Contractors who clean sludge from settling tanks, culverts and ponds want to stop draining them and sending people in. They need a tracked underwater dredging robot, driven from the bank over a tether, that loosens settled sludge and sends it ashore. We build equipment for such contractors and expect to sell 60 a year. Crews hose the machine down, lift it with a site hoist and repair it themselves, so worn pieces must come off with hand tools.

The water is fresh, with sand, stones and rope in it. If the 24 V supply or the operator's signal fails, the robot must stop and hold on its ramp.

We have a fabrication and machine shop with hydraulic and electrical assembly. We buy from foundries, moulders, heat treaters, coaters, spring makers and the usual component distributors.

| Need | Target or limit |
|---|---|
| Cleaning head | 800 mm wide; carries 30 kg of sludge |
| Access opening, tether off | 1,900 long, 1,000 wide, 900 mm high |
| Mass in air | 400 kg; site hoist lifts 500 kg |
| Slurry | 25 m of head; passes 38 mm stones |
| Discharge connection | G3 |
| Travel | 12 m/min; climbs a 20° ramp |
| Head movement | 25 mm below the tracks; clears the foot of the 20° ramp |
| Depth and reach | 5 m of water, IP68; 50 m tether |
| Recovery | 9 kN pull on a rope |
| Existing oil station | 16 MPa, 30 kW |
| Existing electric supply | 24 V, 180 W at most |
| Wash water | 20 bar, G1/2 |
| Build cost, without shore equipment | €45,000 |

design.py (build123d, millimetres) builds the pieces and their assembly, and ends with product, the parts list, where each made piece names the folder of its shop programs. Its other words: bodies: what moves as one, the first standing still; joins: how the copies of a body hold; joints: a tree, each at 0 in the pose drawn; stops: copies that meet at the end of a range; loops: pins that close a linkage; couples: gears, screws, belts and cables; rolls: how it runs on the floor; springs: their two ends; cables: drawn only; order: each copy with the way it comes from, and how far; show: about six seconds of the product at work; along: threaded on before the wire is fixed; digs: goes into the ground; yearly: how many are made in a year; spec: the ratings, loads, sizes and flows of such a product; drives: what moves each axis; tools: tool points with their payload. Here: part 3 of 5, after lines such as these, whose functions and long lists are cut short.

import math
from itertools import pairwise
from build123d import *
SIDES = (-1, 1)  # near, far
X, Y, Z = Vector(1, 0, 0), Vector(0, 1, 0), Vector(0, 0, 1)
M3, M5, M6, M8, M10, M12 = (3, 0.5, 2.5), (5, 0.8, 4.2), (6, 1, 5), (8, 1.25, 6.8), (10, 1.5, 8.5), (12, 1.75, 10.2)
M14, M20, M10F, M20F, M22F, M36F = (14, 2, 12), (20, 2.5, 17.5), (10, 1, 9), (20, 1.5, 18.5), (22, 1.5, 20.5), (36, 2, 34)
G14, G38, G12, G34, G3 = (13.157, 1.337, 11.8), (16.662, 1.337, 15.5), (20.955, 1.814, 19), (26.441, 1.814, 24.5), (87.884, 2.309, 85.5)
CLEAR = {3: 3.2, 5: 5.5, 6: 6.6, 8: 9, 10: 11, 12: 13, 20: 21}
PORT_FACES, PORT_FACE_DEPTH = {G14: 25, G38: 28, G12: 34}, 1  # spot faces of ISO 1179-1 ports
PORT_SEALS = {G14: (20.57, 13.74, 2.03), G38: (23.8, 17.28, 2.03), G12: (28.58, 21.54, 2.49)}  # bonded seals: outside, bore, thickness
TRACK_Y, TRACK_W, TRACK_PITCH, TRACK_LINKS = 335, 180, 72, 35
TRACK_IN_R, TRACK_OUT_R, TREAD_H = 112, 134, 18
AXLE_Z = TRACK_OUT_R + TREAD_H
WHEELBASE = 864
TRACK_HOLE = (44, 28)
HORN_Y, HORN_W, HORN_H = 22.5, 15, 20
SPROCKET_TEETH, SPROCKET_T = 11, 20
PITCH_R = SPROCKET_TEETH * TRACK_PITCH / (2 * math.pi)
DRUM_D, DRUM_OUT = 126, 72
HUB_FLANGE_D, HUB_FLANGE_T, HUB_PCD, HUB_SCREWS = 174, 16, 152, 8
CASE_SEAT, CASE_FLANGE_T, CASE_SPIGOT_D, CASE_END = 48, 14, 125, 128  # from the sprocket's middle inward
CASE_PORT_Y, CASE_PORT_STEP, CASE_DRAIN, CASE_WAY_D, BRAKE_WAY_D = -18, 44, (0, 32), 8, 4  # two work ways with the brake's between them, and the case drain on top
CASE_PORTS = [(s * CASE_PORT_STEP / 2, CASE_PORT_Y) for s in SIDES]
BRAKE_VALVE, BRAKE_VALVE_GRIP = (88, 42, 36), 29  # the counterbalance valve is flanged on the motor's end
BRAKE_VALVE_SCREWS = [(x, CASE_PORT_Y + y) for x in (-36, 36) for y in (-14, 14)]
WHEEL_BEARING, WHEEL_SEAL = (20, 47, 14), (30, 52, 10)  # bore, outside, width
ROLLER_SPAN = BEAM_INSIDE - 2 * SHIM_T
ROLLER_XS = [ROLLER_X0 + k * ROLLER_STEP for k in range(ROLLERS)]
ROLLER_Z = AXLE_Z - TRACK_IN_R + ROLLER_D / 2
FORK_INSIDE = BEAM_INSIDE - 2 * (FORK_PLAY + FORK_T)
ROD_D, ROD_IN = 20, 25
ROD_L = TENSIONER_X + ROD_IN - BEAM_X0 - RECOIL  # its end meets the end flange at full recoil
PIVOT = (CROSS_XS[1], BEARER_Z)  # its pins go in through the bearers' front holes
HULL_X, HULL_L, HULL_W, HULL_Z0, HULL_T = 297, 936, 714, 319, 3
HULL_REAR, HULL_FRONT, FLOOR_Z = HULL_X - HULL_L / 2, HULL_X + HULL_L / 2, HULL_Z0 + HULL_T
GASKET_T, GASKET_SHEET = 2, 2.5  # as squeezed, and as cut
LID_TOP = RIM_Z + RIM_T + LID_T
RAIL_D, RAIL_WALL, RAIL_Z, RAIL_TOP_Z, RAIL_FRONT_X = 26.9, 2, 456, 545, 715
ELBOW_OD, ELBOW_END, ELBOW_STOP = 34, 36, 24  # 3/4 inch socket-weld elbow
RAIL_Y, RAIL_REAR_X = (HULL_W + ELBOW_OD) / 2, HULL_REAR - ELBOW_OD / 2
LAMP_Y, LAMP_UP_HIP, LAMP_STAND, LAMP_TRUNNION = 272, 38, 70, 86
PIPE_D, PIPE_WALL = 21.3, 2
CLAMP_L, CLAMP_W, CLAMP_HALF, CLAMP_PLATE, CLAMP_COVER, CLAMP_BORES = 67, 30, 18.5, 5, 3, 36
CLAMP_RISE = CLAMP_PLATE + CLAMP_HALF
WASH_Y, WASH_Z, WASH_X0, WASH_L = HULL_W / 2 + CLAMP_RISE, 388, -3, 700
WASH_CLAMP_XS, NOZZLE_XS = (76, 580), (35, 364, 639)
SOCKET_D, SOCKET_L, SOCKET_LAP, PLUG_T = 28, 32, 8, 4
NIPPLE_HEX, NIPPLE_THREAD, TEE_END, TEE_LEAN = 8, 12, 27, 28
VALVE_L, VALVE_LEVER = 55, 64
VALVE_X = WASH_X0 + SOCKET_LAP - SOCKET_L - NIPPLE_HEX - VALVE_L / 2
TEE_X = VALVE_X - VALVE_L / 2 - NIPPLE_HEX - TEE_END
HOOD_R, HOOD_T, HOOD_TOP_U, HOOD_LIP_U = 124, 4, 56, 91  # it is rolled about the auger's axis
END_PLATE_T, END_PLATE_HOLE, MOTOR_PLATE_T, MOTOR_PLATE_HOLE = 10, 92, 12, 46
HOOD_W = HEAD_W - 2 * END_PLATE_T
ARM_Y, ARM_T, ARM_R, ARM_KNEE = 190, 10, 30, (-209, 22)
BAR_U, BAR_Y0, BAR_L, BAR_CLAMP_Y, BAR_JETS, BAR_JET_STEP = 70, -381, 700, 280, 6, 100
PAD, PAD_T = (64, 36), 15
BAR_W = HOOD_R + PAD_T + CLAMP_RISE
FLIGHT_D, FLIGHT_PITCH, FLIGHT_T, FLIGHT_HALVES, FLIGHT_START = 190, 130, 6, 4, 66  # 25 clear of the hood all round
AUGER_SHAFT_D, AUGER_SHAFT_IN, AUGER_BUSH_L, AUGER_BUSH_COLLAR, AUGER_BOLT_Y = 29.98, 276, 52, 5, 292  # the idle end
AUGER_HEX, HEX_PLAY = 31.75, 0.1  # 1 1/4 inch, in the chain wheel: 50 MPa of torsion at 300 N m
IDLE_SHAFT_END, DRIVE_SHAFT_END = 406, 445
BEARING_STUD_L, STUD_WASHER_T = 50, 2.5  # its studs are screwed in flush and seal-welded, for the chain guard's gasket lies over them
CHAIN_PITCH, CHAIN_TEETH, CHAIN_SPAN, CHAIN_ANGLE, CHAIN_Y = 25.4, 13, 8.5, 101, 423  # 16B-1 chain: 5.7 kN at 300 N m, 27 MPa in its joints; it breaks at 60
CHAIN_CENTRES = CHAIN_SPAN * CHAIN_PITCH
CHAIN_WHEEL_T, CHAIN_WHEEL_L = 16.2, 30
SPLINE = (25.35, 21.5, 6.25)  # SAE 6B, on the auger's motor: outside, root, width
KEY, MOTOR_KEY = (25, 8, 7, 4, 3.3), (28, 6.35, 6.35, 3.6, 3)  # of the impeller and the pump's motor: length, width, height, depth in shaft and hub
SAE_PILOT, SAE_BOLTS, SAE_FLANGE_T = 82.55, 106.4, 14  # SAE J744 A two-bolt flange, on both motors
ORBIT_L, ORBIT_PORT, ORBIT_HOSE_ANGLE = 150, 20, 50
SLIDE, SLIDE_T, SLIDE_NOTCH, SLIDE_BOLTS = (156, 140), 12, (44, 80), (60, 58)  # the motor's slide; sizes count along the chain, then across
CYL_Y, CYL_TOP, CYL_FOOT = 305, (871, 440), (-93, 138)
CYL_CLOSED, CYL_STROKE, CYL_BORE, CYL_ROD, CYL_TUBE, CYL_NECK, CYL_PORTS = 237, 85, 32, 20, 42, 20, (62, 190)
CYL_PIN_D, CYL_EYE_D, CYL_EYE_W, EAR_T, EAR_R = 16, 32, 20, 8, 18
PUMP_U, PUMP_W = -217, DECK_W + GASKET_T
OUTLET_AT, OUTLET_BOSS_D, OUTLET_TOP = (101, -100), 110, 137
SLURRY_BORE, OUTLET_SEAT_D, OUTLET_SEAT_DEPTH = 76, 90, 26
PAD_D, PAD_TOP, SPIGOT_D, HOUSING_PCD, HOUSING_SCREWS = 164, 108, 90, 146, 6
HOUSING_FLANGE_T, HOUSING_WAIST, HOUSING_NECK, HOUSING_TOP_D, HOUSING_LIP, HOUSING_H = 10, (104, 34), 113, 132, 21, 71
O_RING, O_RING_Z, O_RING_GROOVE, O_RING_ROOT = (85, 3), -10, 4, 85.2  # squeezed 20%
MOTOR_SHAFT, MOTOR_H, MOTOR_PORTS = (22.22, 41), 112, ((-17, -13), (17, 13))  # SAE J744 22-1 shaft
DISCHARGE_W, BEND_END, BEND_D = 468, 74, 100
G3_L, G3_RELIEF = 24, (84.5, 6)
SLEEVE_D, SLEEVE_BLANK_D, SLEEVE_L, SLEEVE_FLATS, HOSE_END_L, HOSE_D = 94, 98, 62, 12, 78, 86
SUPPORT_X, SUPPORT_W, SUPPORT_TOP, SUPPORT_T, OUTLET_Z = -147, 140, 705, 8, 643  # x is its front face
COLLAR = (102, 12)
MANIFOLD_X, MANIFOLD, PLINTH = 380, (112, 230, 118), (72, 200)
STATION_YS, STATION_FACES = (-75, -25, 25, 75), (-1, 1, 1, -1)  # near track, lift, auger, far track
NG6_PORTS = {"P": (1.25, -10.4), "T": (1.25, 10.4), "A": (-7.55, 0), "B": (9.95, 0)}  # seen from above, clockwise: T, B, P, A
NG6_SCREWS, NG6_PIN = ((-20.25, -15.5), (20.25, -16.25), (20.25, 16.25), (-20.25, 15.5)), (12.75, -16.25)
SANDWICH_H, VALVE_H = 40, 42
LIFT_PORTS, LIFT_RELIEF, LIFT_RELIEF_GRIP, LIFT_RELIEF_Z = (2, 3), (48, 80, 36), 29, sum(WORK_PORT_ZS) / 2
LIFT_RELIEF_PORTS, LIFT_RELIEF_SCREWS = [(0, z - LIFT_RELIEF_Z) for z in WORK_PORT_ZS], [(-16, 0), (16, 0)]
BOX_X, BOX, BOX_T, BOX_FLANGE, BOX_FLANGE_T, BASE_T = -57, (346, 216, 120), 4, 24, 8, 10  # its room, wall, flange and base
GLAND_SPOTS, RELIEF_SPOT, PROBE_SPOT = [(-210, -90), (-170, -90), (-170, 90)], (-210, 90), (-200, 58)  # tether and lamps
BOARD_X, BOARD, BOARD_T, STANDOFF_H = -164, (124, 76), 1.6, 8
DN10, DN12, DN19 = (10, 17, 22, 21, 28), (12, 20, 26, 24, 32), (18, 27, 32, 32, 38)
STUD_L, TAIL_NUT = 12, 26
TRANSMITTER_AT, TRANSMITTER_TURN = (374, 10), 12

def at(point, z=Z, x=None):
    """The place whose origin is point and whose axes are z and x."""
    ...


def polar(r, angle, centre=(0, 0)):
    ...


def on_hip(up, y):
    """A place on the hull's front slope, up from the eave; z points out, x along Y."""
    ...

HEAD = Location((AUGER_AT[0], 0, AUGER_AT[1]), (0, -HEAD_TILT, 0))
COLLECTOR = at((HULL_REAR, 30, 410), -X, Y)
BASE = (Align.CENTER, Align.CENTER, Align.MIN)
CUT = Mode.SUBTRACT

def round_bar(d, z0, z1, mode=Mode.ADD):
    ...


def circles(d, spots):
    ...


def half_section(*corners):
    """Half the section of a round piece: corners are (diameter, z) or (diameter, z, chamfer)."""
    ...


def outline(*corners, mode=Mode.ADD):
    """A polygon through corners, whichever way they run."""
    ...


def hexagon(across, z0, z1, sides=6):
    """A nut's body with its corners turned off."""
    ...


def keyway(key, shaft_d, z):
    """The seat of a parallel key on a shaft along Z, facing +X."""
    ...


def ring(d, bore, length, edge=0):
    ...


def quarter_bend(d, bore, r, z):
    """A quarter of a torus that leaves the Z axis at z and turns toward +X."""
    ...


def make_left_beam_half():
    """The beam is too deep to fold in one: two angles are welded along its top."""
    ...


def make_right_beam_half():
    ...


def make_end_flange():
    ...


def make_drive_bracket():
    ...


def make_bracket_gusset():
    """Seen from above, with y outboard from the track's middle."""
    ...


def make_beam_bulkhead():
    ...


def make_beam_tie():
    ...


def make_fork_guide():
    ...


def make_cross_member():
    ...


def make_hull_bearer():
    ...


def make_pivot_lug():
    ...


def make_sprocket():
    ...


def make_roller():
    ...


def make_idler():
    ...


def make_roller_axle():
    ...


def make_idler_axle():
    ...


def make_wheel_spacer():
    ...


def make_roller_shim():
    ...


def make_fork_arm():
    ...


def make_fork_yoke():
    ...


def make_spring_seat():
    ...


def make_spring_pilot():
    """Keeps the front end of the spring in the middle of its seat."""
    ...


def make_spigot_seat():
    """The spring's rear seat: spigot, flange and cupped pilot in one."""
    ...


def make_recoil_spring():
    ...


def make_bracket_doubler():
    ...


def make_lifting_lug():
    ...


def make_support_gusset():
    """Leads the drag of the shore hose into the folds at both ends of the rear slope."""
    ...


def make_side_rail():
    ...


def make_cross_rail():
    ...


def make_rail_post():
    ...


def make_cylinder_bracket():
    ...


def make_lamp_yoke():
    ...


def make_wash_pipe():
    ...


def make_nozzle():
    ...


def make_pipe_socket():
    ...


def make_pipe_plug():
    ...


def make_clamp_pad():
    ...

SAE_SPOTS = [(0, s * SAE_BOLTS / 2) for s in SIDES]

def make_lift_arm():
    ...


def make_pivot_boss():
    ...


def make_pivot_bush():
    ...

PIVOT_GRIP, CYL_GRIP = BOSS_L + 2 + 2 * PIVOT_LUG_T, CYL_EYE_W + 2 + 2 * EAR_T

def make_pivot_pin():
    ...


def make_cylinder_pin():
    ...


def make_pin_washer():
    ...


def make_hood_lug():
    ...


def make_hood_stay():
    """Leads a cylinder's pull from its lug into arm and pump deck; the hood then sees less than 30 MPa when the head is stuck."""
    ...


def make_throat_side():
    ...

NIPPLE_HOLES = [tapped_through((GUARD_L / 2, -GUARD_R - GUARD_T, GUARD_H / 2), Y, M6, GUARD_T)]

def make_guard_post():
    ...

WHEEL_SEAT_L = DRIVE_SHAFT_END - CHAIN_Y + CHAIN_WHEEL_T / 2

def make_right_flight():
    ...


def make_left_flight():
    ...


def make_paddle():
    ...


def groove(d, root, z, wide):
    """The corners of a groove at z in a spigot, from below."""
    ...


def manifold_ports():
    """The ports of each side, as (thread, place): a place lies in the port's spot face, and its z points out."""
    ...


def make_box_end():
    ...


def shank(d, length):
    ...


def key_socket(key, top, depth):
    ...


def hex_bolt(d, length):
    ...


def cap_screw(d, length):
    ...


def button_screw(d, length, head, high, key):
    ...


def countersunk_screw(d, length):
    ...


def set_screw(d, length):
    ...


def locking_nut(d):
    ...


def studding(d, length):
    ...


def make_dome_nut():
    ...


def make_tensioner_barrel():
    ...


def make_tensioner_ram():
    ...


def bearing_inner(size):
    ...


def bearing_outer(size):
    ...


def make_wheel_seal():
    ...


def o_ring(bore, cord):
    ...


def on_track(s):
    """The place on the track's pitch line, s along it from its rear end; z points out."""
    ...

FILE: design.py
def make_rubber_track():
    edge, out, inside = TRACK_W / 2, TRACK_OUT_R - PITCH_R, TRACK_IN_R - PITCH_R
    with BuildPart() as link:  # two treads outside, two guide horns inside
        for s in SIDES:
            for z, corners in ((out - 3, [(-21, 17), (21, 17), (25, 55), (15, edge - 0.5), (-15, edge - 0.5), (-25, 55)]), (out + TREAD_H + 1, [(-9, 22), (9, 22), (15, 55), (7, edge - 14), (-7, edge - 14), (-15, 55)])):
                with BuildSketch(Plane.XY.offset(z)):
                    outline(*[(x, s * y) for x, y in corners])
            loft(ruled=True)
            with BuildSketch(Plane.XZ.offset(s * HORN_Y)):
                outline((-13, inside + 2), (13, inside + 2), (5, inside - HORN_H), (-5, inside - HORN_H))
            extrude(amount=HORN_W / 2, both=True)
    with BuildPart() as track:
        with BuildSketch(Plane.XZ):
            with Locations((WHEELBASE / 2, 0)):
                SlotCenterToCenter(WHEELBASE, 2 * TRACK_OUT_R)
                SlotCenterToCenter(WHEELBASE, 2 * TRACK_IN_R, mode=CUT)
        extrude(amount=edge, both=True)
        with Locations(*[on_track(k * TRACK_PITCH) for k in range(TRACK_LINKS)]):
            Box(*TRACK_HOLE, 44, mode=CUT)
        with Locations(*[on_track((k + 0.5) * TRACK_PITCH) for k in range(TRACK_LINKS)]):
            add(link.part)
        with BuildSketch(Plane.XZ):
            with Locations((WHEELBASE / 2, 0)):
                SlotCenterToCenter(WHEELBASE, 2 * AXLE_Z)
        extrude(amount=TRACK_W, both=True, mode=Mode.INTERSECT)
    return track.part


HUB_SPOTS = [polar(HUB_PCD / 2, k * 360 / HUB_SCREWS) for k in range(HUB_SCREWS)]
HUB_SEAT, SPINDLE_D, SPINDLE_END = -SPROCKET_T / 2, 90, 50


def make_travel_motor_case():
    seat = -CASE_SEAT
    with BuildPart() as case:
        revolve(half_section((0, -CASE_END), (118, -CASE_END, 6), (118, seat - 16), (CASE_SPIGOT_D, seat - 16, 1), (CASE_SPIGOT_D, seat), (HUB_FLANGE_D, seat, 1), (HUB_FLANGE_D, seat + CASE_FLANGE_T, 1),
                             (SPINDLE_D, seat + CASE_FLANGE_T), (SPINDLE_D, 20), (SPINDLE_D + 12, 20), (SPINDLE_D + 12, SPINDLE_END), (0, SPINDLE_END)), Axis.Z)
        with Locations(*HUB_SPOTS):
            round_bar(10, seat, seat + CASE_FLANGE_T, CUT)
        for d, spots in ((G38[0], [CASE_DRAIN]), (CASE_WAY_D, CASE_PORTS), (BRAKE_WAY_D, [(0, CASE_PORT_Y)]), (M6[0], BRAKE_VALVE_SCREWS)):
            with Locations(*spots):
                round_bar(d, -CASE_END, STUD_L + 3 - CASE_END, CUT)
    return case.part


def make_counterbalance_valve():
    """Its shuttle takes the brake's oil from the hoses' side of the two cartridges, so the brake vents to tank as soon as the spool centres."""
    long, wide, high = BRAKE_VALVE
    with BuildPart() as valve:
        with Locations((0, CASE_PORT_Y)):
            Box(long, wide, high, align=BASE)
            round_bar(BRAKE_WAY_D, 0, high / 2, CUT)
        chamfer(valve.edges().filter_by(Axis.Z).filter_by(GeomType.LINE).filter_by(lambda edge: edge.length > high - 1), 2)
        for s in SIDES:  # cartridges
            with Locations(at((s * long / 2, CASE_PORT_Y, high / 2), X * s)):
                add(hexagon(22, 0, 10))
                round_bar(14, 9, 22)
        with Locations(*CASE_PORTS):
            round_bar(CASE_WAY_D, 0, high / 4, CUT)
            round_bar(G38[0], high - STUD_L - 3, high, CUT)
        with Locations(*BRAKE_VALVE_SCREWS):
            round_bar(CLEAR[6], 0, high, CUT)
            round_bar(11, BRAKE_VALVE_GRIP, high, CUT)
    return valve.part

def make_travel_motor_hub():
    back, bore = CASE_FLANGE_T - CASE_SEAT + 0.3, SPINDLE_D + 0.1
    with BuildPart() as hub:
        revolve(half_section((bore, back), (136, back), (136, HUB_SEAT - HUB_FLANGE_T), (HUB_FLANGE_D, HUB_SEAT - HUB_FLANGE_T, 1), (HUB_FLANGE_D, HUB_SEAT, 1), (DRUM_D, HUB_SEAT), (DRUM_D, DRUM_OUT - 15), (DRUM_D - 3, DRUM_OUT - 14),
                             (DRUM_D, DRUM_OUT - 13), (DRUM_D, DRUM_OUT, 2), (DRUM_D - 14, DRUM_OUT), (DRUM_D - 16, DRUM_OUT - 4), (0, DRUM_OUT - 4), (0, SPINDLE_END + 0.3), (bore + 12, SPINDLE_END + 0.3), (bore + 12, 19.8), (bore, 19.8)), Axis.Z)
        with Locations(*HUB_SPOTS):
            round_bar(10, HUB_SEAT - HUB_FLANGE_T, HUB_SEAT, CUT)
        for angle in (135, 315):  # oil plugs, each in a cast pad
            with BuildSketch(Plane.XY.offset(DRUM_OUT - 4)):
                SlotCenterPoint(polar(30, angle), polar(36, angle), 33)
            extrude(amount=2)
            with Locations(polar(36, angle)):
                round_bar(25, DRUM_OUT - 7, DRUM_OUT, CUT)
                round_bar(19, DRUM_OUT - 8, DRUM_OUT - 3)
                add(hexagon(8, DRUM_OUT - 9, DRUM_OUT), mode=CUT)
    return hub.part


def cylinder_eye(z, way):
    with BuildPart() as eye:
        with BuildSketch(Plane.XZ):
            with Locations((0, z)):
                Circle(CYL_EYE_D / 2)
                with Locations((0, way * CYL_NECK / 2)):
                    Rectangle(0.8 * CYL_EYE_D, CYL_NECK + 0.6)
                Circle(CYL_PIN_D / 2 + 0.1, mode=CUT)
        extrude(amount=CYL_EYE_W / 2, both=True)
    return eye.part


CYL_FLOOR, CYL_PISTON, CYL_PORT_TOP = CYL_NECK + 12, 24, CYL_TUBE / 2 + 10


def make_cylinder_barrel():
    front, gland, bore = CYL_CLOSED - CYL_NECK - 1, CYL_FLOOR + CYL_PISTON + CYL_STROKE, CYL_ROD + 0.1
    with BuildPart() as barrel:
        for z in CYL_PORTS:
            with Locations(at((0, 0, z), X)):
                round_bar(23, 0, CYL_PORT_TOP)
        revolve(half_section((0, CYL_NECK), (CYL_TUBE, CYL_NECK, 2), (CYL_TUBE, front - 12), (CYL_TUBE - 2, front - 11), (CYL_TUBE, front - 10), (CYL_TUBE, front, 2), (0, front)), Axis.Z)
        revolve(half_section((0, CYL_FLOOR), (CYL_BORE, CYL_FLOOR), (CYL_BORE, gland), (bore, gland), (bore, front), (0, front)), Axis.Z, mode=CUT)
        for z in CYL_PORTS:
            with Locations(at((0, 0, z), X)):
                round_bar(G14[0], CYL_PORT_TOP - STUD_L - 1, CYL_PORT_TOP, CUT)
        add(cylinder_eye(0, 1))
    return barrel.part


def make_cylinder_rod():
    with BuildPart() as rod:
        round_bar(CYL_BORE - 0.1, CYL_FLOOR, CYL_FLOOR + CYL_PISTON)
        round_bar(CYL_ROD - 0.02, CYL_FLOOR, CYL_CLOSED - CYL_NECK + 1)
        add(cylinder_eye(CYL_CLOSED, -1))
    return rod.part


def grub_place(unit):
    """Where a bearing unit's set screw enters its ring."""
    *_, ring_d, end, thread = unit
    return at((ring_d / 2, 0, end - thread[0] + 1), X)


def unit_housing(unit):
    _, bolts, bolt_hole, side, flange, d, high, ring_d, *_ = unit
    with BuildPart() as housing:
        with BuildSketch():
            RectangleRounded(side, side, (side - bolts) / 2 - 0.1)
            circles(1.1 * side, [polar(0.98 * side, k * 90) for k in range(4)])
            circles(bolt_hole, [(u * bolts / 2, w * bolts / 2) for u in SIDES for w in SIDES])
        extrude(amount=flange)
        revolve(half_section((0, 1), (d, 1), (d, flange + 3), (d - 10, high, 2), (0, high)), Axis.Z)
        revolve(half_section((0, 0), (d - 18, 0), (d - 18, 8), (ring_d + 0.1, 8), (ring_d + 0.1, high - 6), (d - 35, high - 6), (d - 35, high - 3.5), (d - 26, high - 3.5), (d - 26, high), (0, high)), Axis.Z, mode=CUT)
    return housing.part


def unit_ring(unit):
    bore, *_, high, d, end, thread = unit
    with BuildPart() as part:
        revolve(half_section((bore, 2.1, 0.6), (d, 2.1), *groove(d, d + 4, 6.95, 1.9), *groove(d, d + 4, high - 4.95, 1.9), (d, end, 0.6), (bore, end, 0.6)), Axis.Z)
        with Locations(grub_place(unit)):
            round_bar(thread[0], -d / 2, 1, CUT)
    return part.part


def motor_bore(d, depth):
    """The room of a motor's shaft and rotor, under the flange's face."""
    return half_section((0, 8), (d + 0.1, 8), (d + 0.1, -20.2), (d + 25, -20.2), (d + 25, -depth - 0.1), (0, -depth - 0.1))


def motor_shaft(d, length, depth):
    return half_section((0, length), (d, length, 1), (d, -20.3), (d + 24.8, -20.3), (d + 24.8, -depth), (0, -depth))


def spline_section(play=0):
    """Six straight splines, the first toward +X."""
    outside, root, wide = (size + play for size in SPLINE)
    with BuildSketch() as section:
        with PolarLocations(0, 3):
            Rectangle(2 * outside, wide)
        Circle(outside / 2, mode=Mode.INTERSECT)
        Circle(root / 2)
    return section.sketch


def make_auger_motor_case():
    with BuildPart() as case:
        with BuildSketch():
            Ellipse(48, SAE_BOLTS / 2 + 14)
            circles(13.5, SAE_SPOTS)
        extrude(amount=-SAE_FLANGE_T)
        revolve(half_section((0, 6), (SAE_PILOT, 6, 1), (SAE_PILOT, -1), (76, -1), (76, -45), (84, -50), (84, -105), (81, -106), (84, -107), (84, -130), (81, -131), (84, -132), (84, -ORBIT_L, 3), (0, -ORBIT_L)), Axis.Z)
        revolve(motor_bore(SPLINE[0], 125), Axis.Z, mode=CUT)
        with Locations(*[(s * ORBIT_PORT, 0) for s in SIDES]):
            round_bar(G38[0], -ORBIT_L, STUD_L + 3 - ORBIT_L, CUT)
    return case.part


ORBIT_Y = HOOD_W / 2 - SLIDE_T


def make_auger_motor_shaft():
    with BuildPart() as shaft:
        revolve(motor_shaft(SPLINE[0], DRIVE_SHAFT_END - ORBIT_Y, 125), Axis.Z)
        with BuildSketch(Plane.XY.offset(DRIVE_SHAFT_END - ORBIT_Y)):
            Circle(SPLINE[0])
            add(spline_section(), mode=CUT)
        extrude(amount=-WHEEL_SEAT_L, mode=CUT)
    return shaft.part


MOTOR_BODY, MOTOR_FLANGE_T, MOTOR_SEAM_Z, MOTOR_KEY_Z = (104, 88), 12, 84, 24
MOTOR_DRAIN = at((0, MOTOR_BODY[1] / 2, 62), Y, X)


def make_pump_motor_case():
    with BuildPart() as case:
        revolve(half_section((0, -6), (SAE_PILOT, -6, 1), (SAE_PILOT, 0), (HOUSING_TOP_D + 4, 0, 1), (HOUSING_TOP_D + 4, MOTOR_FLANGE_T, 1.5), (84, MOTOR_FLANGE_T), (84, 26), (0, 26)), Axis.Z)
        with BuildSketch(Plane.XY.offset(24)):
            RectangleRounded(*MOTOR_BODY, 32)
        extrude(amount=MOTOR_H - 24)
        chamfer(case.edges().group_by(Axis.Z)[-1], 3)
        with BuildSketch(Plane.XY.offset(MOTOR_SEAM_Z)):  # the joint of its end cover
            Circle(MOTOR_BODY[0])
            RectangleRounded(MOTOR_BODY[0] - 2, MOTOR_BODY[1] - 2, 31, mode=CUT)
        extrude(amount=1.5, mode=CUT)
        with Locations(*[(x, -MOTOR_BODY[1] / 2 + 1, 26) for x in (-17, 17)]):  # ribs
            Cylinder(3, MOTOR_SEAM_Z - 28, align=BASE)
        revolve(Rot(180, 0, 0) * motor_bore(MOTOR_SHAFT[0], 85), Axis.Z, mode=CUT)
        with Locations(*SAE_SPOTS):
            round_bar(CLEAR[10], 0, MOTOR_FLANGE_T, CUT)
        with Locations(*MOTOR_PORTS):
            round_bar(G34[0], MOTOR_H - STUD_L - 3, MOTOR_H, CUT)
        with Locations(MOTOR_DRAIN):
            round_bar(G38[0], -STUD_L - 3, 0, CUT)
    return case.part


def make_pump_motor_shaft():
    with BuildPart() as shaft:
        revolve(motor_shaft(*MOTOR_SHAFT, 85), Axis.Z)
        extrude(keyway(MOTOR_KEY, MOTOR_SHAFT[0], MOTOR_KEY_Z), MOTOR_KEY[2], mode=CUT)
    return shaft.part


CHAIN_R, CHAIN_ROLLER_D, CHAIN_INSIDE, CHAIN_HUB_D, CHAIN_SCREW_Z = CHAIN_PITCH / 2 / math.sin(math.pi / CHAIN_TEETH), 15.88, 17, 76, 15
CHAIN_LINKS = round(2 * CHAIN_SPAN + CHAIN_TEETH)
CHAIN_SCREW, CHAIN_SEATS = at((0, 0, CHAIN_SCREW_Z), X), (AUGER_HEX / 2, SPLINE[0] / 2)  # a set screw bears on a flat, or on a spline


def chain_wheel(bore):
    side, tip, seat = CHAIN_WHEEL_T / 2, 117, 0.505 * CHAIN_ROLLER_D
    with BuildSketch() as gap:
        with Locations((CHAIN_R, 0)):
            Circle(seat)
        outline((CHAIN_R - 2.6, -seat + 0.6), (CHAIN_R + 9, -12.8), (CHAIN_R + 9, 12.8), (CHAIN_R - 2.6, seat - 0.6))
    with BuildPart() as wheel:
        revolve(half_section((0, -side), (tip - 24, -side), (tip, 2.5 - side), (tip, side - 2.5), (tip - 24, side), (CHAIN_HUB_D, side), (CHAIN_HUB_D, CHAIN_WHEEL_L - side, 1), (0, CHAIN_WHEEL_L - side)), Axis.Z)
        with BuildSketch():
            with PolarLocations(0, CHAIN_TEETH):
                add(gap.sketch)
        extrude(amount=side, both=True, mode=CUT)
        extrude(bore, CHAIN_WHEEL_L, both=True, mode=CUT)
        with Locations(CHAIN_SCREW):
            round_bar(8, 0, CHAIN_HUB_D, CUT)
    return wheel.part


def make_roller_chain():
    def pin_at(k):
        forward, back = min(k, CHAIN_SPAN), min(max(k - CHAIN_SPAN - CHAIN_TEETH / 2, 0), CHAIN_SPAN)
        return Vector(polar(CHAIN_R, 90 - (k - forward - back) * 360 / CHAIN_TEETH, ((forward - back) * CHAIN_PITCH, 0)))

    pins = [pin_at(k) for k in range(CHAIN_LINKS)]
    links = [at((p + q) / 2, Z, q - p) for p, q in pairwise(pins + pins[:1])]
    with BuildPart() as chain:
        for plates, z, t, high in ((links[::2], CHAIN_INSIDE / 2, 4.1, 21), (links[1::2], CHAIN_INSIDE / 2 + 4.1, 3.1, 20)):
            with BuildSketch(Plane.XY.offset(z), Plane.XY.offset(-z - t)):
                with Locations(*plates):
                    SlotCenterToCenter(CHAIN_PITCH, high)
            extrude(amount=t)
        with Locations(*pins):
            Cylinder(CHAIN_ROLLER_D / 2, CHAIN_INSIDE)
    return chain.part


def make_rail_elbow():
    bore, r = RAIL_D - 2 * RAIL_WALL, ELBOW_STOP - 3
    with BuildPart() as elbow:  # its legs run along -Z and +X from the corner
        add(quarter_bend(ELBOW_OD - 4, bore, r, -r))
        for way in (-Z, X):
            add(at((0, 0, 0), way) * Solid.revolve(half_section((bore, r), (ELBOW_OD, r, 1), (ELBOW_OD, ELBOW_END, 1), (RAIL_D + 0.3, ELBOW_END), (RAIL_D + 0.3, ELBOW_STOP), (bore, ELBOW_STOP)).face(), 360, Axis.Z))
    return elbow.part


def make_discharge_elbow():
    r = BEND_END - 20
    with BuildPart() as elbow:  # its legs run along -Z and +X from the corner
        add(quarter_bend(BEND_D - 4, G3[0] - 4, r, -r))
        with BuildSketch(Plane.XZ):  # the casting's seam along its back
            with BuildLine(mode=Mode.PRIVATE) as back:
                CenterArc((r, -r), r + BEND_D / 2 - 2, 96, 78)
            SlotArc(back.line.edge(), 3)
        extrude(amount=1.5, both=True)
        for way in (-Z, X):
            add(at((0, 0, 0), way) * Solid.revolve(half_section((G3[0] - 6, r - 6), (BEND_D - 2, r - 6, 0.8), (BEND_D - 2, BEND_END - 9), (BEND_D + 3, BEND_END - 8), (BEND_D + 3, BEND_END, 1), (G3[0] - 6, BEND_END)).face(), 360, Axis.Z))
        with Locations(at((0, 0, 0), -Z), at((0, 0, 0), X)):
            round_bar(G3[0], BEND_END - G3_L - 1, BEND_END, CUT)
    return elbow.part


def make_slurry_hose_end():
    with BuildPart() as end:
        add(hexagon(98, 0, 30, 8))
        revolve(half_section((0, 29), (84, 29), (84, 35), (HOSE_D + 4, 35, 1), (HOSE_D + 4, 46), (HOSE_D + 2, 47), (HOSE_D + 4, 48), (HOSE_D + 4, HOSE_END_L, 1), (0, HOSE_END_L)), Axis.Z)
        round_bar(G3[0], 0, G3_L + 2, CUT)
        round_bar(SLURRY_BORE, 0, HOSE_END_L, CUT)
    return end.part


CAMLOCK_L = 166


def make_cam_coupling():
    with BuildPart() as coupling:  # adapter, and a coupler with a 76 mm hose tail and two cam arms
        add(hexagon(96, 0, 20, 8))
        revolve(half_section((0, 19), (92, 19), (92, 30), (98, 30, 2), (98, 42), (94, 44), (94, 68), (98, 70), (98, 80, 3), (74, 88), (74, 112), (78, 112), (74, 122), (74, 146), (78, 146), (74, CAMLOCK_L, 1), (0, CAMLOCK_L)), Axis.Z)
        for s in SIDES:
            with Locations((s * 52, 0, 46)):
                Box(16, 24, 22)
            with BuildSketch(Plane.XZ):
                outline(*[(s * x, z) for x, z in ((48, 38), (63, 38), (63, 60), (56, 90), (52, 124), (46, 124), (50.5, 88), (52, 60))])
            extrude(amount=6, both=True)
            with Locations(at((s * 55, 0, 132), Y)):
                Torus(13, 1.6)
        revolve(half_section((0, 0), (G3[0], 0), (G3[0], G3_L + 2), (SLURRY_BORE, G3_L + 2), (SLURRY_BORE, 74), (68, 84), (68, CAMLOCK_L), (0, CAMLOCK_L)), Axis.Z, mode=CUT)
    return coupling.part


def tail(size):
    """From a fitting's seat to the end of its ferrule."""
    return TAIL_NUT + 2 + size[4]


def ferrule(size, z):
    revolve(half_section((0, z - 3), (size[0] + 5, z - 3), (size[0] + 5, z), (size[3], z, 1.5), (size[3], z + size[4], 1), (0, z + size[4])), Axis.Z)


def swivel(size, across):
    add(hexagon(across, 0, 8))
    round_bar(size[3] - 3, 7, 12)
    add(hexagon(size[2], 11, TAIL_NUT))


def hose_end(thread, size):
    with BuildPart() as end:
        shank(thread[0], STUD_L)
        swivel(size, size[2])
        ferrule(size, TAIL_NUT + 2)
        round_bar(size[0], -STUD_L, tail(size), CUT)
    return end.part


def elbow_mouth(size, rise):
    r = 2 * size[0]
    return at((r + 3 + size[4], 0, TAIL_NUT + rise + r), X)


def hose_elbow(thread, size, rise):
    r, top = 2 * size[0], TAIL_NUT + rise
    with BuildPart() as sleeve:
        ferrule(size, 3)
        round_bar(size[0], 0, 3 + size[4], CUT)
    with BuildPart() as elbow:
        shank(thread[0], STUD_L)
        swivel(size, size[2])
        round_bar(size[0] + 4, TAIL_NUT - 1, top)
        round_bar(size[0], -STUD_L, top, CUT)
        add(quarter_bend(size[0] + 4, size[0], r, top))
        add(at((r, 0, top + r), X) * sleeve.part)
    return elbow.part


SHORT_RISE, PUMP_RISE, UNION_THREAD, UNION_INSIDE, UNION_NUT_H = 4, 34, 20, 52, 8


def union_inside(thread, size):
    revolve(half_section((0, 0), (0, -UNION_INSIDE), (size[3] - 1, -UNION_INSIDE, 1), (size[3] - 1, -UNION_THREAD), (thread[0], -UNION_THREAD, 0.6), (thread[0], 0)), Axis.Z)


def bulkhead_union(thread, size, inner):
    with BuildPart() as union:
        union_inside(thread, inner)
        swivel(size, thread[0] + 8)
        ferrule(size, TAIL_NUT + 2)
        round_bar(inner[0], -UNION_INSIDE, 0, CUT)
        round_bar(size[0], 0, tail(size), CUT)
    return union.part


TEE_STAND, TEE_ARM, LIFT_HOSE_D = 26, 46, 14


def make_bulkhead_tee():
    with BuildPart() as tee:
        union_inside(M22F, DN10)
        add(hexagon(M22F[0] + 8, 0, 8))
        round_bar(17, 7, TEE_STAND)
        for s in SIDES:
            with Locations(at((0, 0, TEE_STAND), X * s)):
                round_bar(18, 0, 16)
                round_bar(20, 16, TEE_ARM)
        round_bar(8, -UNION_INSIDE, TEE_STAND, CUT)
        with Locations(at((0, 0, TEE_STAND), X)):
            round_bar(9, -TEE_ARM, TEE_ARM, CUT)
    return tee.part


COLLECTOR_STEP, COLLECTOR_H = 34, 30
COLLECTOR_PORTS = [Pos(k * COLLECTOR_STEP, 0, COLLECTOR_H) for k in (-1, 0, 1)]


def make_drain_collector():
    """Gathers three case drains into one wide hose; it stands inside the wall, with its nut outside."""
    with BuildPart() as collector:
        union_inside(M36F, DN19)
        add(hexagon(M36F[0] + 8, 0, 8))
        with Locations((0, 0, 7)):
            Box(2 * COLLECTOR_STEP + 26, 26, COLLECTOR_H - 7, align=BASE)
        with Locations(*COLLECTOR_PORTS):
            add(hose_end(G38, DN10))
            round_bar(DN10[0], -STUD_L, 0, CUT)
        with Locations(at((0, 0, COLLECTOR_H - STUD_L), X)):
            round_bar(14, -COLLECTOR_STEP - 7, COLLECTOR_STEP + 7, CUT)
        round_bar(DN19[0], -UNION_INSIDE, COLLECTOR_H - STUD_L, CUT)
    return collector.part


def lock_nut(thread, across, high):
    with BuildPart() as part:
        add(hexagon(across, 0, high))
        round_bar(thread[0], 0, high, CUT)
    return part.part


BANJO_MOUTH = at((64, 0, 9), X)


def make_banjo():
    with BuildPart() as banjo:
        shank(G14[0], STUD_L - 1)
        revolve(half_section((0, 0), (25, 0, 3), (25, 18, 3), (0, 18)), Axis.Z)
        add(hexagon(19, 18, 26))
        with Locations(BANJO_MOUTH):
            round_bar(11, -56, -34)
            round_bar(17.5, -34, 0)
            round_bar(6, -64, 0, CUT)
        round_bar(7, -STUD_L, 13, CUT)
    return banjo.part


def make_gallery_plug():
    with BuildPart() as plug:
        shank(G14[0], STUD_L)
        revolve(half_section((0, 0), (18, 0), (18, 3, 0.5), (0, 3)), Axis.Z)
        key_socket(6, 3, 7)
    return plug.part


GLAND_H, GLAND_THREAD, GLAND_HEX, GLAND_NUT_H = 24, 9, 24, 3.5


def make_cable_gland():
    with BuildPart() as gland:  # its O-ring lies in a groove under the hexagon
        shank(M20F[0], GLAND_THREAD)
        add(hexagon(GLAND_HEX, 0, 5))
        add(hexagon(GLAND_HEX, 6, 16))
        revolve(half_section((0, 4), (20, 4), (20, 15), (23, 15), (23, GLAND_H, 3), (0, GLAND_H)), Axis.Z)
        round_bar(13.2, -GLAND_THREAD, GLAND_H, CUT)
    return gland.part


def make_box_vent():
    with BuildPart() as vent:
        shank(M20F[0], GLAND_THREAD)
        add(hexagon(GLAND_HEX, 0, 7))
        revolve(half_section((0, 6), (22, 6), (22, 12), (19, 12), (19, 15), (22, 15), (22, GLAND_H, 2), (0, GLAND_H)), Axis.Z)
        round_bar(12, -GLAND_THREAD, 10, CUT)
    return vent.part


PROBE_H = 16


def make_leak_probe():
    with BuildPart() as probe:
        shank(M3[0], 4)
        add(hexagon(10, 0, 5))
        revolve(half_section((0, 4), (9, 4), (9, PROBE_H, 2), (0, PROBE_H)), Axis.Z)
    return probe.part


CONNECTOR_OUT = 70


def make_tether_connector():
    with BuildPart() as plug:  # bulkhead socket with its keyed plug and locking sleeve
        shank(M22F[0], UNION_THREAD)
        add(hexagon(32, 0, 10))
        revolve(half_section((0, 9), (26, 9), (26, 14), (34, 14, 2), (34, 44, 2), (24, 44), (16, CONNECTOR_OUT), (0, CONNECTOR_OUT)), Axis.Z)
    return plug.part


def ng6_block(high):
    with BuildPart() as block:
        Box(68, 46, high, align=BASE)
        with Locations(*NG6_SCREWS):
            round_bar(CLEAR[5], 0, high, CUT)
    return block.part


def make_sandwich_valve():
    with BuildPart() as valve:
        add(ng6_block(SANDWICH_H))
        for s in SIDES:  # cartridges
            with Locations(at((s * 34, 0, SANDWICH_H / 2), X * s)):
                add(hexagon(24, 0, 14))
                round_bar(16, 13, 32)
        with Locations(*NG6_PORTS.values()):
            round_bar(7, 0, SANDWICH_H, CUT)
    return valve.part


def make_lift_relief_valve():
    wide, long, high = LIFT_RELIEF
    with BuildPart() as valve:
        Box(wide, long, high, align=BASE)
        for _, y in LIFT_RELIEF_PORTS:  # cartridges
            with Locations(at((-wide / 2, y, high / 2), -X)):
                add(hexagon(22, 0, 10))
                round_bar(14, 9, 22)
        with Locations(*LIFT_RELIEF_PORTS):
            round_bar(CASE_WAY_D, 0, high, CUT)
            round_bar(G38[0], high - STUD_L - 3, high, CUT)
        with Locations(*LIFT_RELIEF_SCREWS):
            round_bar(CLEAR[6], 0, high, CUT)
            round_bar(11, LIFT_RELIEF_GRIP, high, CUT)
    return valve.part


VALVE_LEAD = at((-48, 0, VALVE_H + 22), -X)


def make_solenoid_valve():
    with BuildPart() as valve:
        add(ng6_block(VALVE_H))
        for s in SIDES:  # coils
            with Locations(at((s * 34, 0, 23), X * s)):
                round_bar(30, 0, 3)
                round_bar(43, 3, 60)
                round_bar(28, 60, 74)
        with Locations((0, 0, VALVE_H)):  # terminal box and its gland
            Box(64, 20, 34, align=BASE)
        with Locations(VALVE_LEAD):
            round_bar(15, -16, 0)
        with Locations(*NG6_PORTS.values()):
            round_bar(7, 0, 18, CUT)
    return valve.part


def make_board_standoff():
    with BuildPart() as standoff:
        with BuildSketch():
            RegularPolygon(2.75, 6, major_radius=False)
        extrude(amount=STANDOFF_H)
        shank(3, 4)
        round_bar(3, STANDOFF_H - 6, STANDOFF_H, CUT)
    return standoff.part


LAMP_BACK, LAMP_FACE, LAMP_GLASS = -32, 33, (84, 6)
LAMP_LEAD = at((0, -34, -18), -Y)


def make_lamp_housing():
    with BuildPart() as lamp:
        revolve(half_section((0, LAMP_BACK), (68, LAMP_BACK, 3), (68, -8), (74, -8, 1), (76, 8), (92, 12), (92, LAMP_FACE - 8), (112, LAMP_FACE - 8, 1), (112, LAMP_FACE, 2), (0, LAMP_FACE)), Axis.Z)
        with Locations(at((0, 0, -3), X)):
            round_bar(17, -LAMP_TRUNNION / 2, LAMP_TRUNNION / 2)
            for s in SIDES:
                round_bar(8, *sorted((s * (LAMP_TRUNNION / 2 - 14), s * LAMP_TRUNNION)), CUT)
        with Locations(LAMP_LEAD):
            round_bar(13, -8, 6)
        seat = LAMP_FACE - 2 - LAMP_GLASS[1]
        revolve(half_section((0, 10), (46, 10), (78, seat), (LAMP_GLASS[0], seat), (LAMP_GLASS[0], LAMP_FACE), (0, LAMP_FACE)), Axis.Z, mode=CUT)
        with PolarLocations(49, 8):  # bezel screws
            round_bar(6, LAMP_FACE - 1, LAMP_FACE + 2)
    return lamp.part


def make_lamp_glass():
    with BuildPart() as glass:
        round_bar(LAMP_GLASS[0], LAMP_FACE - 2 - LAMP_GLASS[1], LAMP_FACE - 2)
    return glass.part


def clamp_shell(z0, z1):
    with Locations((0, 0, z0)):
        Box(CLAMP_L, CLAMP_W, z1 - z0, align=BASE)


def clamp_bores():
    with Locations(*[at((s * CLAMP_BORES / 2, 0, CLAMP_RISE), Y) for s in SIDES]):
        Cylinder(PIPE_D / 2, 2 * CLAMP_W, mode=CUT)


CLAMP_TOP = CLAMP_RISE + CLAMP_HALF + CLAMP_COVER


def make_clamp_base():
    with BuildPart() as base:  # weld plate with its nut, and the lower shell
        Box(CLAMP_L + 4, CLAMP_W, CLAMP_PLATE, align=BASE)
        clamp_shell(CLAMP_PLATE, CLAMP_RISE - 0.4)
        clamp_bores()
        round_bar(8, 1, CLAMP_RISE, CUT)
    return base.part


def make_clamp_cap():
    with BuildPart() as cap:  # upper shell and cover plate
        clamp_shell(CLAMP_RISE + 0.4, CLAMP_TOP)
        chamfer(cap.edges().filter_by(Axis.Y).group_by(Axis.Z)[-1], CLAMP_COVER)
        clamp_bores()
        round_bar(CLEAR[8], 0, CLAMP_TOP, CUT)
    return cap.part


def make_hex_nipple():
    with BuildPart() as nipple:
        revolve(half_section((0, -NIPPLE_THREAD), (G12[0], -NIPPLE_THREAD, 1), (G12[0], NIPPLE_HEX + NIPPLE_THREAD, 1), (0, NIPPLE_HEX + NIPPLE_THREAD)), Axis.Z)
        add(hexagon(24, 0, NIPPLE_HEX))
        round_bar(14, -NIPPLE_THREAD, NIPPLE_HEX + NIPPLE_THREAD, CUT)
    return nipple.part


TEE_WAYS = (-X, X, Z)


def make_water_tee():
    with BuildPart() as tee:
        with Locations(at((0, 0, 0), X)):
            round_bar(25, -TEE_END, TEE_END)
        round_bar(24, 0, TEE_END)
        for way in TEE_WAYS:
            with Locations(at((0, 0, 0), way)):
                round_bar(28, TEE_END - 12, TEE_END)
                round_bar(G12[0], TEE_END - 13, TEE_END, CUT)
        with Locations(at((0, 0, 0), X)):
            round_bar(15, -TEE_END, TEE_END, CUT)
        round_bar(14, 0, TEE_END, CUT)
    return tee.part


VALVE_BALL, VALVE_BORE, VALVE_STEM, VALVE_NECK = 21, 15, 8, 27


def make_ball_valve_body():
    with BuildPart() as body:
        with Locations(at((0, 0, 0), X)):
            round_bar(VALVE_BALL + 6, -14, 14)
        round_bar(VALVE_STEM + 7, 0, VALVE_NECK)
        for s in SIDES:
            with Locations(at((0, 0, 0), X * s)):
                add(hexagon(26, VALVE_L / 2 - 14, VALVE_L / 2))
                round_bar(G12[0], VALVE_L / 2 - 13, VALVE_L / 2, CUT)
                round_bar(VALVE_BORE, 0, VALVE_L / 2, CUT)
        Sphere(VALVE_BALL / 2 + 0.15, rotation=(0, 90, 0), mode=CUT)
        round_bar(VALVE_STEM + 0.2, 0, VALVE_NECK, CUT)
    return body.part


def make_ball_valve_lever():
    low = VALVE_NECK + 0.3
    with BuildPart() as lever:
        Sphere(VALVE_BALL / 2, rotation=(0, 90, 0))
        round_bar(VALVE_STEM, 0, low + 8)
        with Locations(at((0, 0, 0), X)):
            round_bar(VALVE_BORE, -VALVE_BALL, VALVE_BALL, CUT)
        with BuildSketch(Plane.XZ):
            outline((-8, low), (12, low), (20, low + 6), (VALVE_LEVER, low + 6), (VALVE_LEVER, low + 11), (19, low + 11), (11, low + 3), (-8, low + 3))
        extrude(amount=8, both=True)
        fillet(lever.edges().filter_by(Axis.Z).group_by(Axis.X)[-1], 6)
        add(hexagon(12, low + 2.5, low + 7))
    return lever.part


RADIO, RADIO_WAIST, RADIO_PANEL, RADIO_BUTTON, RADIO_RIBS = (226, 138), 52, 100, (10, 80), 152


def make_transmitter_base():
    with BuildPart() as base:
        for z, grow in ((0, -26), (RADIO_WAIST, 0)):
            with BuildSketch(Plane.XY.offset(z)):
                RectangleRounded(RADIO[0] + grow, RADIO[1] + grow, 22)
        loft()
        with Locations((0, 8 - RADIO[1] / 2, 12)), GridLocations(RADIO_RIBS, 0, 2, 1):  # ribs beside the battery's lid
            Box(8, 14, RADIO_WAIST - 12, align=BASE)
    return base.part


def make_transmitter_case():
    with BuildPart() as case:
        with BuildSketch(Plane.XY.offset(RADIO_WAIST)):
            RectangleRounded(*RADIO, 22)
        extrude(amount=RADIO_PANEL - RADIO_WAIST)
        chamfer(case.edges().group_by(Axis.Z)[-1], 4)
        with Locations((0, -RADIO[1] / 2, RADIO_WAIST + 22)):
            Box(140, 6, 30, mode=CUT)
        with Locations((0, -RADIO[1] / 2, RADIO_WAIST)):
            with GridLocations(RADIO_RIBS, 0, 2, 1):  # ribs
                Box(8, 6, RADIO_PANEL - RADIO_WAIST - 6, align=BASE)
            Box(10, 6, 9, align=BASE)  # latch
        with Locations((0, 0, RADIO_WAIST)), GridLocations(RADIO[0] - 36, RADIO[1] - 36, 2, 2):  # corner bumpers
            round_bar(46, 0, 26)
        with Locations((0, -46, RADIO_PANEL)), GridLocations(24, 0, 5, 1):  # switches
            round_bar(11, 0, 4)
            round_bar(4, 4, 15)
        with Locations(at((-RADIO[0] / 2, -RADIO_BUTTON[0], RADIO_BUTTON[1]), -X)):  # key switch
            round_bar(24, 0, 5)
            Box(20, 5, 16, align=BASE)
    return case.part


def make_transmitter_button():
    with BuildPart() as button:
        revolve(half_section((0, 0), (20, 0), (20, 8), (32, 8), (32, 18, 4), (0, 18)), Axis.Z)
    return button.part


def make_transmitter_guard():
    foot, top = RADIO_PANEL, RADIO_PANEL + 58
    with BuildPart() as guard:  # cheeks, roll bar and the panel with its three joysticks
        for s in SIDES:
            with BuildSketch(Plane.YZ.offset(s * 88)):
                outline((-58, foot), (58, foot), (66, top), (46, top), (30, foot + 30), (-40, foot + 26))
            extrude(amount=13, both=True)
        with Locations((0, 55, top - 7)):
            Box(160, 14, 12)
        with Locations((0, 8, foot)):
            Box(160, 70, 3, align=BASE)
            with GridLocations(52, 0, 3, 1):
                for k in range(4):  # the folds of a boot
                    round_bar(32 - 4 * k, 4 + 7 * k, 8 + 7 * k)
                round_bar(15, 0, 50)
            with GridLocations(52, 44, 2, 2):  # push buttons
                round_bar(16, 0, 6)
        with Locations(*[(0, 45, foot + z) for z in (20, 32)]):  # rails behind the joysticks
            Box(160, 4, 5)
    return guard.part


def make_transmitter_grip():
    with BuildPart() as grip:
        with BuildSketch(Plane.XZ):
            outline((0, 0), (30, 0), (40, 12), (24, 46), (0, 50))
            outline((0, 10), (24, 10), (27, 14), (16, 36), (0, 39), mode=CUT)
        extrude(amount=9, both=True)
    return grip.part


# ---- Where the pieces go

def track_side(s, x=0, z=AXLE_Z, out=0):
    """A place on a track unit, out from its middle plane; z points outboard."""
    return at((x, s * (TRACK_Y + out), z), Y * s, X)


def lengthwise(s, x):
    """A place on the recoil unit's axis; z points forward."""
    return at((x, s * TRACK_Y, AXLE_Z), X, Y)


def wheel_ends(wheels, inset):
    """Both ends of each wheel, inset from its cheeks; z points out of the wheel."""
    return [at((x, s * TRACK_Y + end * (inside / 2 - inset), z), Y * end, X) for s, x, z, inside in wheels for end in SIDES]


def flipped(place, drop=0):
    return place * Pos(0, 0, -drop) * Rot(180, 0, 0)


def sealed(thread):
    """From a port's face to the shoulder of its fitting, over the bonded seal."""
    return Pos(0, 0, PORT_SEALS[thread][2])


ROLLER_WHEELS = [(s, x, ROLLER_Z, ROLLER_SPAN) for s in SIDES for x in ROLLER_XS]
IDLER_WHEELS = [(s, WHEELBASE, AXLE_Z, FORK_INSIDE) for s in SIDES]
WHEELS = ROLLER_WHEELS + IDLER_WHEELS
TRAVEL_CASES = [track_side(s) * Rot(0, 0, 90 + 90 * s) for s in SIDES]
BRAKE_VALVES = [case * Pos(0, 0, -CASE_END) * Rot(0, 180, 0) for case in TRAVEL_CASES]
TRAVEL_PORTS = [valve * Pos(*spot, z) * sealed(G38) for valve in BRAKE_VALVES for spot, z in (*((spot, BRAKE_VALVE[2]) for spot in CASE_PORTS[::-1]), (CASE_DRAIN, 0))]

DECK = Pos(HULL_X, 0, LID_TOP)
RAIL_CORNERS = [at((x, s * RAIL_Y, z), -first, second) for s in SIDES for x, z, first, second in ((RAIL_REAR_X, RAIL_Z, Y * -s, X), (RAIL_FRONT_X, RAIL_Z, -X, Z), (RAIL_FRONT_X, RAIL_TOP_Z, -Z, Y * -s))]
YOKE_PLACES = [on_hip(LAMP_UP_HIP, s * LAMP_Y) for s in SIDES]
LAMP_PLACES = [at((yoke * Pos(0, 0, LAMP_STAND)).position + X * 3, X, Y) for yoke in YOKE_PLACES]
BLOCK = Pos(MANIFOLD_X, 0, FLOOR_Z)
STATIONS = [BLOCK * Pos(0, y, MANIFOLD[2]) for y in STATION_YS]
SOLENOIDS = [station * Pos(0, 0, rise) for station, rise in zip(STATIONS, (0, SANDWICH_H, SANDWICH_H, 0))]
BLOCK_PORTS = {size: [BLOCK * place * sealed(thread) for thread, place in manifold_ports() if thread == size] for size in PORT_SEALS}
WORK_PORTS = [place * Pos(0, 0, LIFT_RELIEF[2] + PORT_FACE_DEPTH if k in LIFT_PORTS else 0) for k, place in enumerate(BLOCK_PORTS[G38])]  # the lift's hoses start on its relief valve
GALLERY_ENDS = {-1: BLOCK_PORTS[G12], 1: BLOCK_PORTS[G14]}
LIFT_RELIEF_PLACE = BLOCK * at((MANIFOLD[0] / 2, STATION_YS[1], LIFT_RELIEF_Z), X, Y)
VALVE_FACE = BLOCK * Pos(0, 0, MANIFOLD[2])
BOX_COVER = VALVE_FACE * Pos(BOX_X, 0, GASKET_T + BOX_FLANGE_T)
JUNCTION = VALVE_FACE * Pos(BOARD_X, 0, STANDOFF_H)
BOX_GLANDS = [flipped(VALVE_FACE * Pos(*spot), BASE_T) for spot in GLAND_SPOTS]
DRAINS = flipped(COLLECTOR, HULL_T)
OUTLET = at((SUPPORT_X, OUTLET_AT[1], OUTLET_Z), X, Y)
SQUEEZED = Pos(0, 0, (GASKET_T - GASKET_SHEET) / 2)  # a gasket is drawn as cut, in the middle of its gap
RADIO_PLACE = Location((*TRANSMITTER_AT, LID_TOP), TRANSMITTER_TURN)

PUMP = HEAD * Pos(PUMP_U, 0, PUMP_W)
HOUSING = PUMP * Pos(0, 0, PAD_TOP)
RISER = PUMP * Pos(*OUTLET_AT, OUTLET_TOP)
PUMP_MOTOR = HOUSING * Pos(0, 0, HOUSING_H)
PUMP_PORTS = [PUMP_MOTOR * at((x, y, MOTOR_H), Z, (-1, 4, 0)) for x, y in MOTOR_PORTS]
DRAIN_PORT = PUMP_MOTOR * MOTOR_DRAIN * sealed(G38)
BEND = PUMP * at((*OUTLET_AT, DISCHARGE_W - PUMP_W), Z, -X)
SLEEVE = BEND * at((BEND_END, 0, 0), X, Y)
SLURRY_ENDS = [SLEEVE * Pos(0, 0, SLEEVE_L), OUTLET * Pos(0, 0, COLLAR[1])]

CHAIN_WAY = (polar(1, CHAIN_ANGLE)[0], 0, polar(1, CHAIN_ANGLE)[1])
CHAIN = HEAD * at((0, CHAIN_Y, 0), Y, CHAIN_WAY)
AUGER = HEAD * at((0, 0, 0), Y, CHAIN_WAY) * Rot(0, 0, 90)
AUGER_ENDS = [flipped(AUGER), AUGER]
ORBIT = CHAIN * Pos(CHAIN_CENTRES, 0, ORBIT_Y - CHAIN_Y)
ORBIT_SHAFT = ORBIT * Rot(0, 0, 90 - 180 / CHAIN_TEETH)
ORBIT_PORTS = [flipped(ORBIT * Pos(s * ORBIT_PORT, 0, 0), ORBIT_L) * Rot(0, 0, ORBIT_HOSE_ANGLE) for s in SIDES]
CHAIN_WHEELS = [AUGER * Pos(0, 0, CHAIN_Y), ORBIT_SHAFT * Pos(0, 0, CHAIN_Y - ORBIT_Y)]
GUARD = HEAD * at((0, HOOD_W / 2 + MOTOR_PLATE_T, 0), Y, CHAIN_WAY)

GREASE_NIPPLE = GUARD * Pos(0, 0, GASKET_T) * at(NIPPLE_HOLES[0]["at"], -Y)
UCF_PLACES = [HEAD * at((0, s * HOOD_W / 2, 0), Y * -s, X) for s in SIDES]
FLIGHT_PHASE = 90 - 360 * (AUGER_BOLT_Y - FLIGHT_START) / FLIGHT_PITCH  # the flights pass between head and nut of the cross bolt

CYL_TOPS = [Vector(CYL_TOP[0], s * CYL_Y, CYL_TOP[1]) for s in SIDES]
CYL_FEET = [(HEAD * Pos(CYL_FOOT[0], s * CYL_Y, CYL_FOOT[1])).position for s in SIDES]
CYL_WAY, CYL_OUT = (CYL_FEET[0] - CYL_TOPS[0]).normalized(), (CYL_FEET[0] - CYL_TOPS[0]).length - CYL_CLOSED
CYL_PLACES = [at(top, CYL_WAY, CYL_WAY.cross(Y)) for top in CYL_TOPS]
BANJO_PLACES = [place * at((CYL_PORT_TOP, 0, z), X, (0, s * swing, -1)) for s, place in zip(SIDES, CYL_PLACES) for z, swing in zip(CYL_PORTS, (0.6, 0.4))]
CYL_PINS = [at(p - Y * CYL_GRIP / 2, Y, X) for p in CYL_TOPS + CYL_FEET]  # all from the near side
PIVOT_PINS = [at((PIVOT[0], s * (ARM_Y - PIVOT_GRIP / 2), PIVOT[1]), Y * s, X) for s in SIDES]
PIN_ENDS = [place * Pos(0, 0, grip) for pins, grip in ((CYL_PINS, CYL_GRIP), (PIVOT_PINS, PIVOT_GRIP)) for place in pins]

WASH_PLACES = [at((WASH_X0, s * WASH_Y, WASH_Z), X, Y) for s in SIDES]
BAR = HEAD * at((BAR_U, BAR_Y0, BAR_W), Y, X)
CLAMP_PLACES = [at((x, s * HULL_W / 2, WASH_Z - CLAMP_BORES / 2), Y * s, Z) for s in SIDES for x in WASH_CLAMP_XS] + [HEAD * Pos(BAR_U - CLAMP_BORES / 2, s * BAR_CLAMP_Y, HOOD_R + PAD_T) for s in SIDES]
SOCKET_PLACES = [flipped(place, -SOCKET_LAP) for place in WASH_PLACES] + [WASH_PLACES[1] * Pos(0, 0, WASH_L - SOCKET_LAP), BAR * Pos(0, 0, BAR_L - SOCKET_LAP)]
VALVE_PLACES = [at((VALVE_X, s * WASH_Y, WASH_Z), Y * s, X * s) for s in SIDES]
TEE = Pos(TEE_X, -WASH_Y, WASH_Z) * Rot(TEE_LEAN, 0, 0)
WATER_ENDS = [TEE * at((-TEE_END, 0, 0), -X), at((VALVE_X - VALVE_L / 2, WASH_Y, WASH_Z), -X)]
WATER_ELBOWS = [TEE * at((0, 0, TEE_END), Z, -X), SOCKET_PLACES[2] * at((0, 0, SOCKET_L), Z, Y), SOCKET_PLACES[3] * at((0, 0, SOCKET_L), Z, -Y)]


def lying_key(key, shaft_d, z):
    return at((shaft_d / 2 - key[3], 0, z), X, Z)


if __name__ == "__main__":
    left_half, right_half, end_flange, bracket, bulkhead, guide = make_left_beam_half(), make_right_beam_half(), make_end_flange(), make_drive_bracket(), make_beam_bulkhead(), make_fork_guide()
    cross_member, bearer, pivot_lug, track, sprocket = make_cross_member(), make_hull_bearer(), make_pivot_lug(), make_rubber_track(), make_sprocket()
    motor_case, motor_hub, roller, idler, roller_axle, idler_axle = make_travel_motor_case(), make_travel_motor_hub(), make_roller(), make_idler(), make_roller_axle(), make_idler_axle()
    spacer, wheel_inner, wheel_outer, wheel_seal, shim, tie = make_wheel_spacer(), bearing_inner(WHEEL_BEARING), bearing_outer(WHEEL_BEARING), make_wheel_seal(), make_roller_shim(), make_beam_tie()
    fork_arm, fork_yoke, fork_screw, rod, seat, spring = make_fork_arm(), make_fork_yoke(), countersunk_screw(10, 25), studding(ROD_D, ROD_L), make_spring_seat(), make_recoil_spring()
    tensioner, ram, pilot, doubler, gusset, box_end = make_tensioner_barrel(), make_tensioner_ram(), make_spring_pilot(), make_bracket_doubler(), make_support_gusset(), make_box_end()
    bracket_gusset, spigot_seat, brake_valve, cap_6x40, cap_5x50 = make_bracket_gusset(), make_spigot_seat(), make_counterbalance_valve(), cap_screw(6, 40), cap_screw(5, 50)
    cap_10x30, m10_nut, m12_nut, m14_nut, m20_nut, dome_nut = cap_screw(10, 30), locking_nut(10), locking_nut(12), locking_nut(14), locking_nut(20), make_dome_nut()
    m8_washer, m10_washer, m14_washer, stud, grille_screw = ring(16, 8.4, 1.6), ring(20, 10.5, 2), ring(28, 15, STUD_WASHER_T), studding(14, BEARING_STUD_L), countersunk_screw(8, 20)
    plug_seal, small_seal, medium_seal = (ring(*size) for size in PORT_SEALS.values())
    cap_10x25, cap_10x35, cap_8x20, cap_12x25, cap_5x90, cap_6x20, cap_6x25 = (cap_screw(*size) for size in ((10, 25), (10, 35), (8, 20), (12, 25), (5, 90), (6, 20), (6, 25)))
    bolt_6x55, bolt_8x16, bolt_8x25, bolt_8x40, bolt_10x25, bolt_10x40, bolt_12x80 = (hex_bolt(*size) for size in ((6, 55), (8, 16), (8, 25), (8, 40), (10, 25), (10, 40), (12, 80)))
    lid_screw, foot_screw, board_screw = button_screw(8, 16, 14, 4.4, 5), button_screw(8, 20, 14, 4.4, 5), button_screw(3, 6, 5.7, 1.65, 2)
    grub_8x12, grub_8x30 = set_screw(8, 12), set_screw(8, 30)
    lug, side_rail, cross_rail, rail_post, rail_elbow = make_lifting_lug(), make_side_rail(), make_cross_rail(), make_rail_post(), make_rail_elbow()
    cylinder_bracket, hood_lug, barrel, cylinder_rod, banjo = make_cylinder_bracket(), make_hood_lug(), make_cylinder_barrel(), make_cylinder_rod(), make_banjo()
    cylinder_pin, pivot_pin, pin_washer, stay = make_cylinder_pin(), make_pivot_pin(), make_pin_washer(), make_hood_stay()
    lamp_yoke, lamp, glass, grip = make_lamp_yoke(), make_lamp_housing(), make_lamp_glass(), make_transmitter_grip()
    wash_pipe, nozzle, socket, plug, pad, clamp_base, clamp_cap = make_wash_pipe(), make_nozzle(), make_pipe_socket(), make_pipe_plug(), make_clamp_pad(), make_clamp_base(), make_clamp_cap()
    nipple, valve_body, valve_lever = make_hex_nipple(), make_ball_valve_body(), make_ball_valve_lever()
    sandwich, solenoid, gallery_plug, standoff, gland = make_sandwich_valve(), make_solenoid_valve(), make_gallery_plug(), make_board_standoff(), make_cable_gland()
    small_end, medium_end = hose_end(G38, DN10), hose_end(G12, DN12)
    auger_elbow, water_elbow, pump_elbow = hose_elbow(G38, DN10, SHORT_RISE), hose_elbow(G12, DN12, SHORT_RISE), hose_elbow(G34, DN19, PUMP_RISE)
    small_union, large_union, supply_union, lift_tee = bulkhead_union(M22F, DN10, DN10), bulkhead_union(M36F, DN19, DN19), bulkhead_union(M36F, DN19, DN12), make_bulkhead_tee()
    small_nut, large_nut, gland_nut = lock_nut(M22F, 30, UNION_NUT_H), lock_nut(M36F, 46, UNION_NUT_H), lock_nut(M20F, GLAND_HEX, GLAND_NUT_H)
    arm, boss, bush, throat_side, guard_post = make_lift_arm(), make_pivot_boss(), make_pivot_bush(), make_throat_side(), make_guard_post()
    left_flight, right_flight, paddle = make_left_flight(), make_right_flight(), make_paddle()
    spigot_ring, slurry_end = o_ring(*O_RING), make_slurry_hose_end()
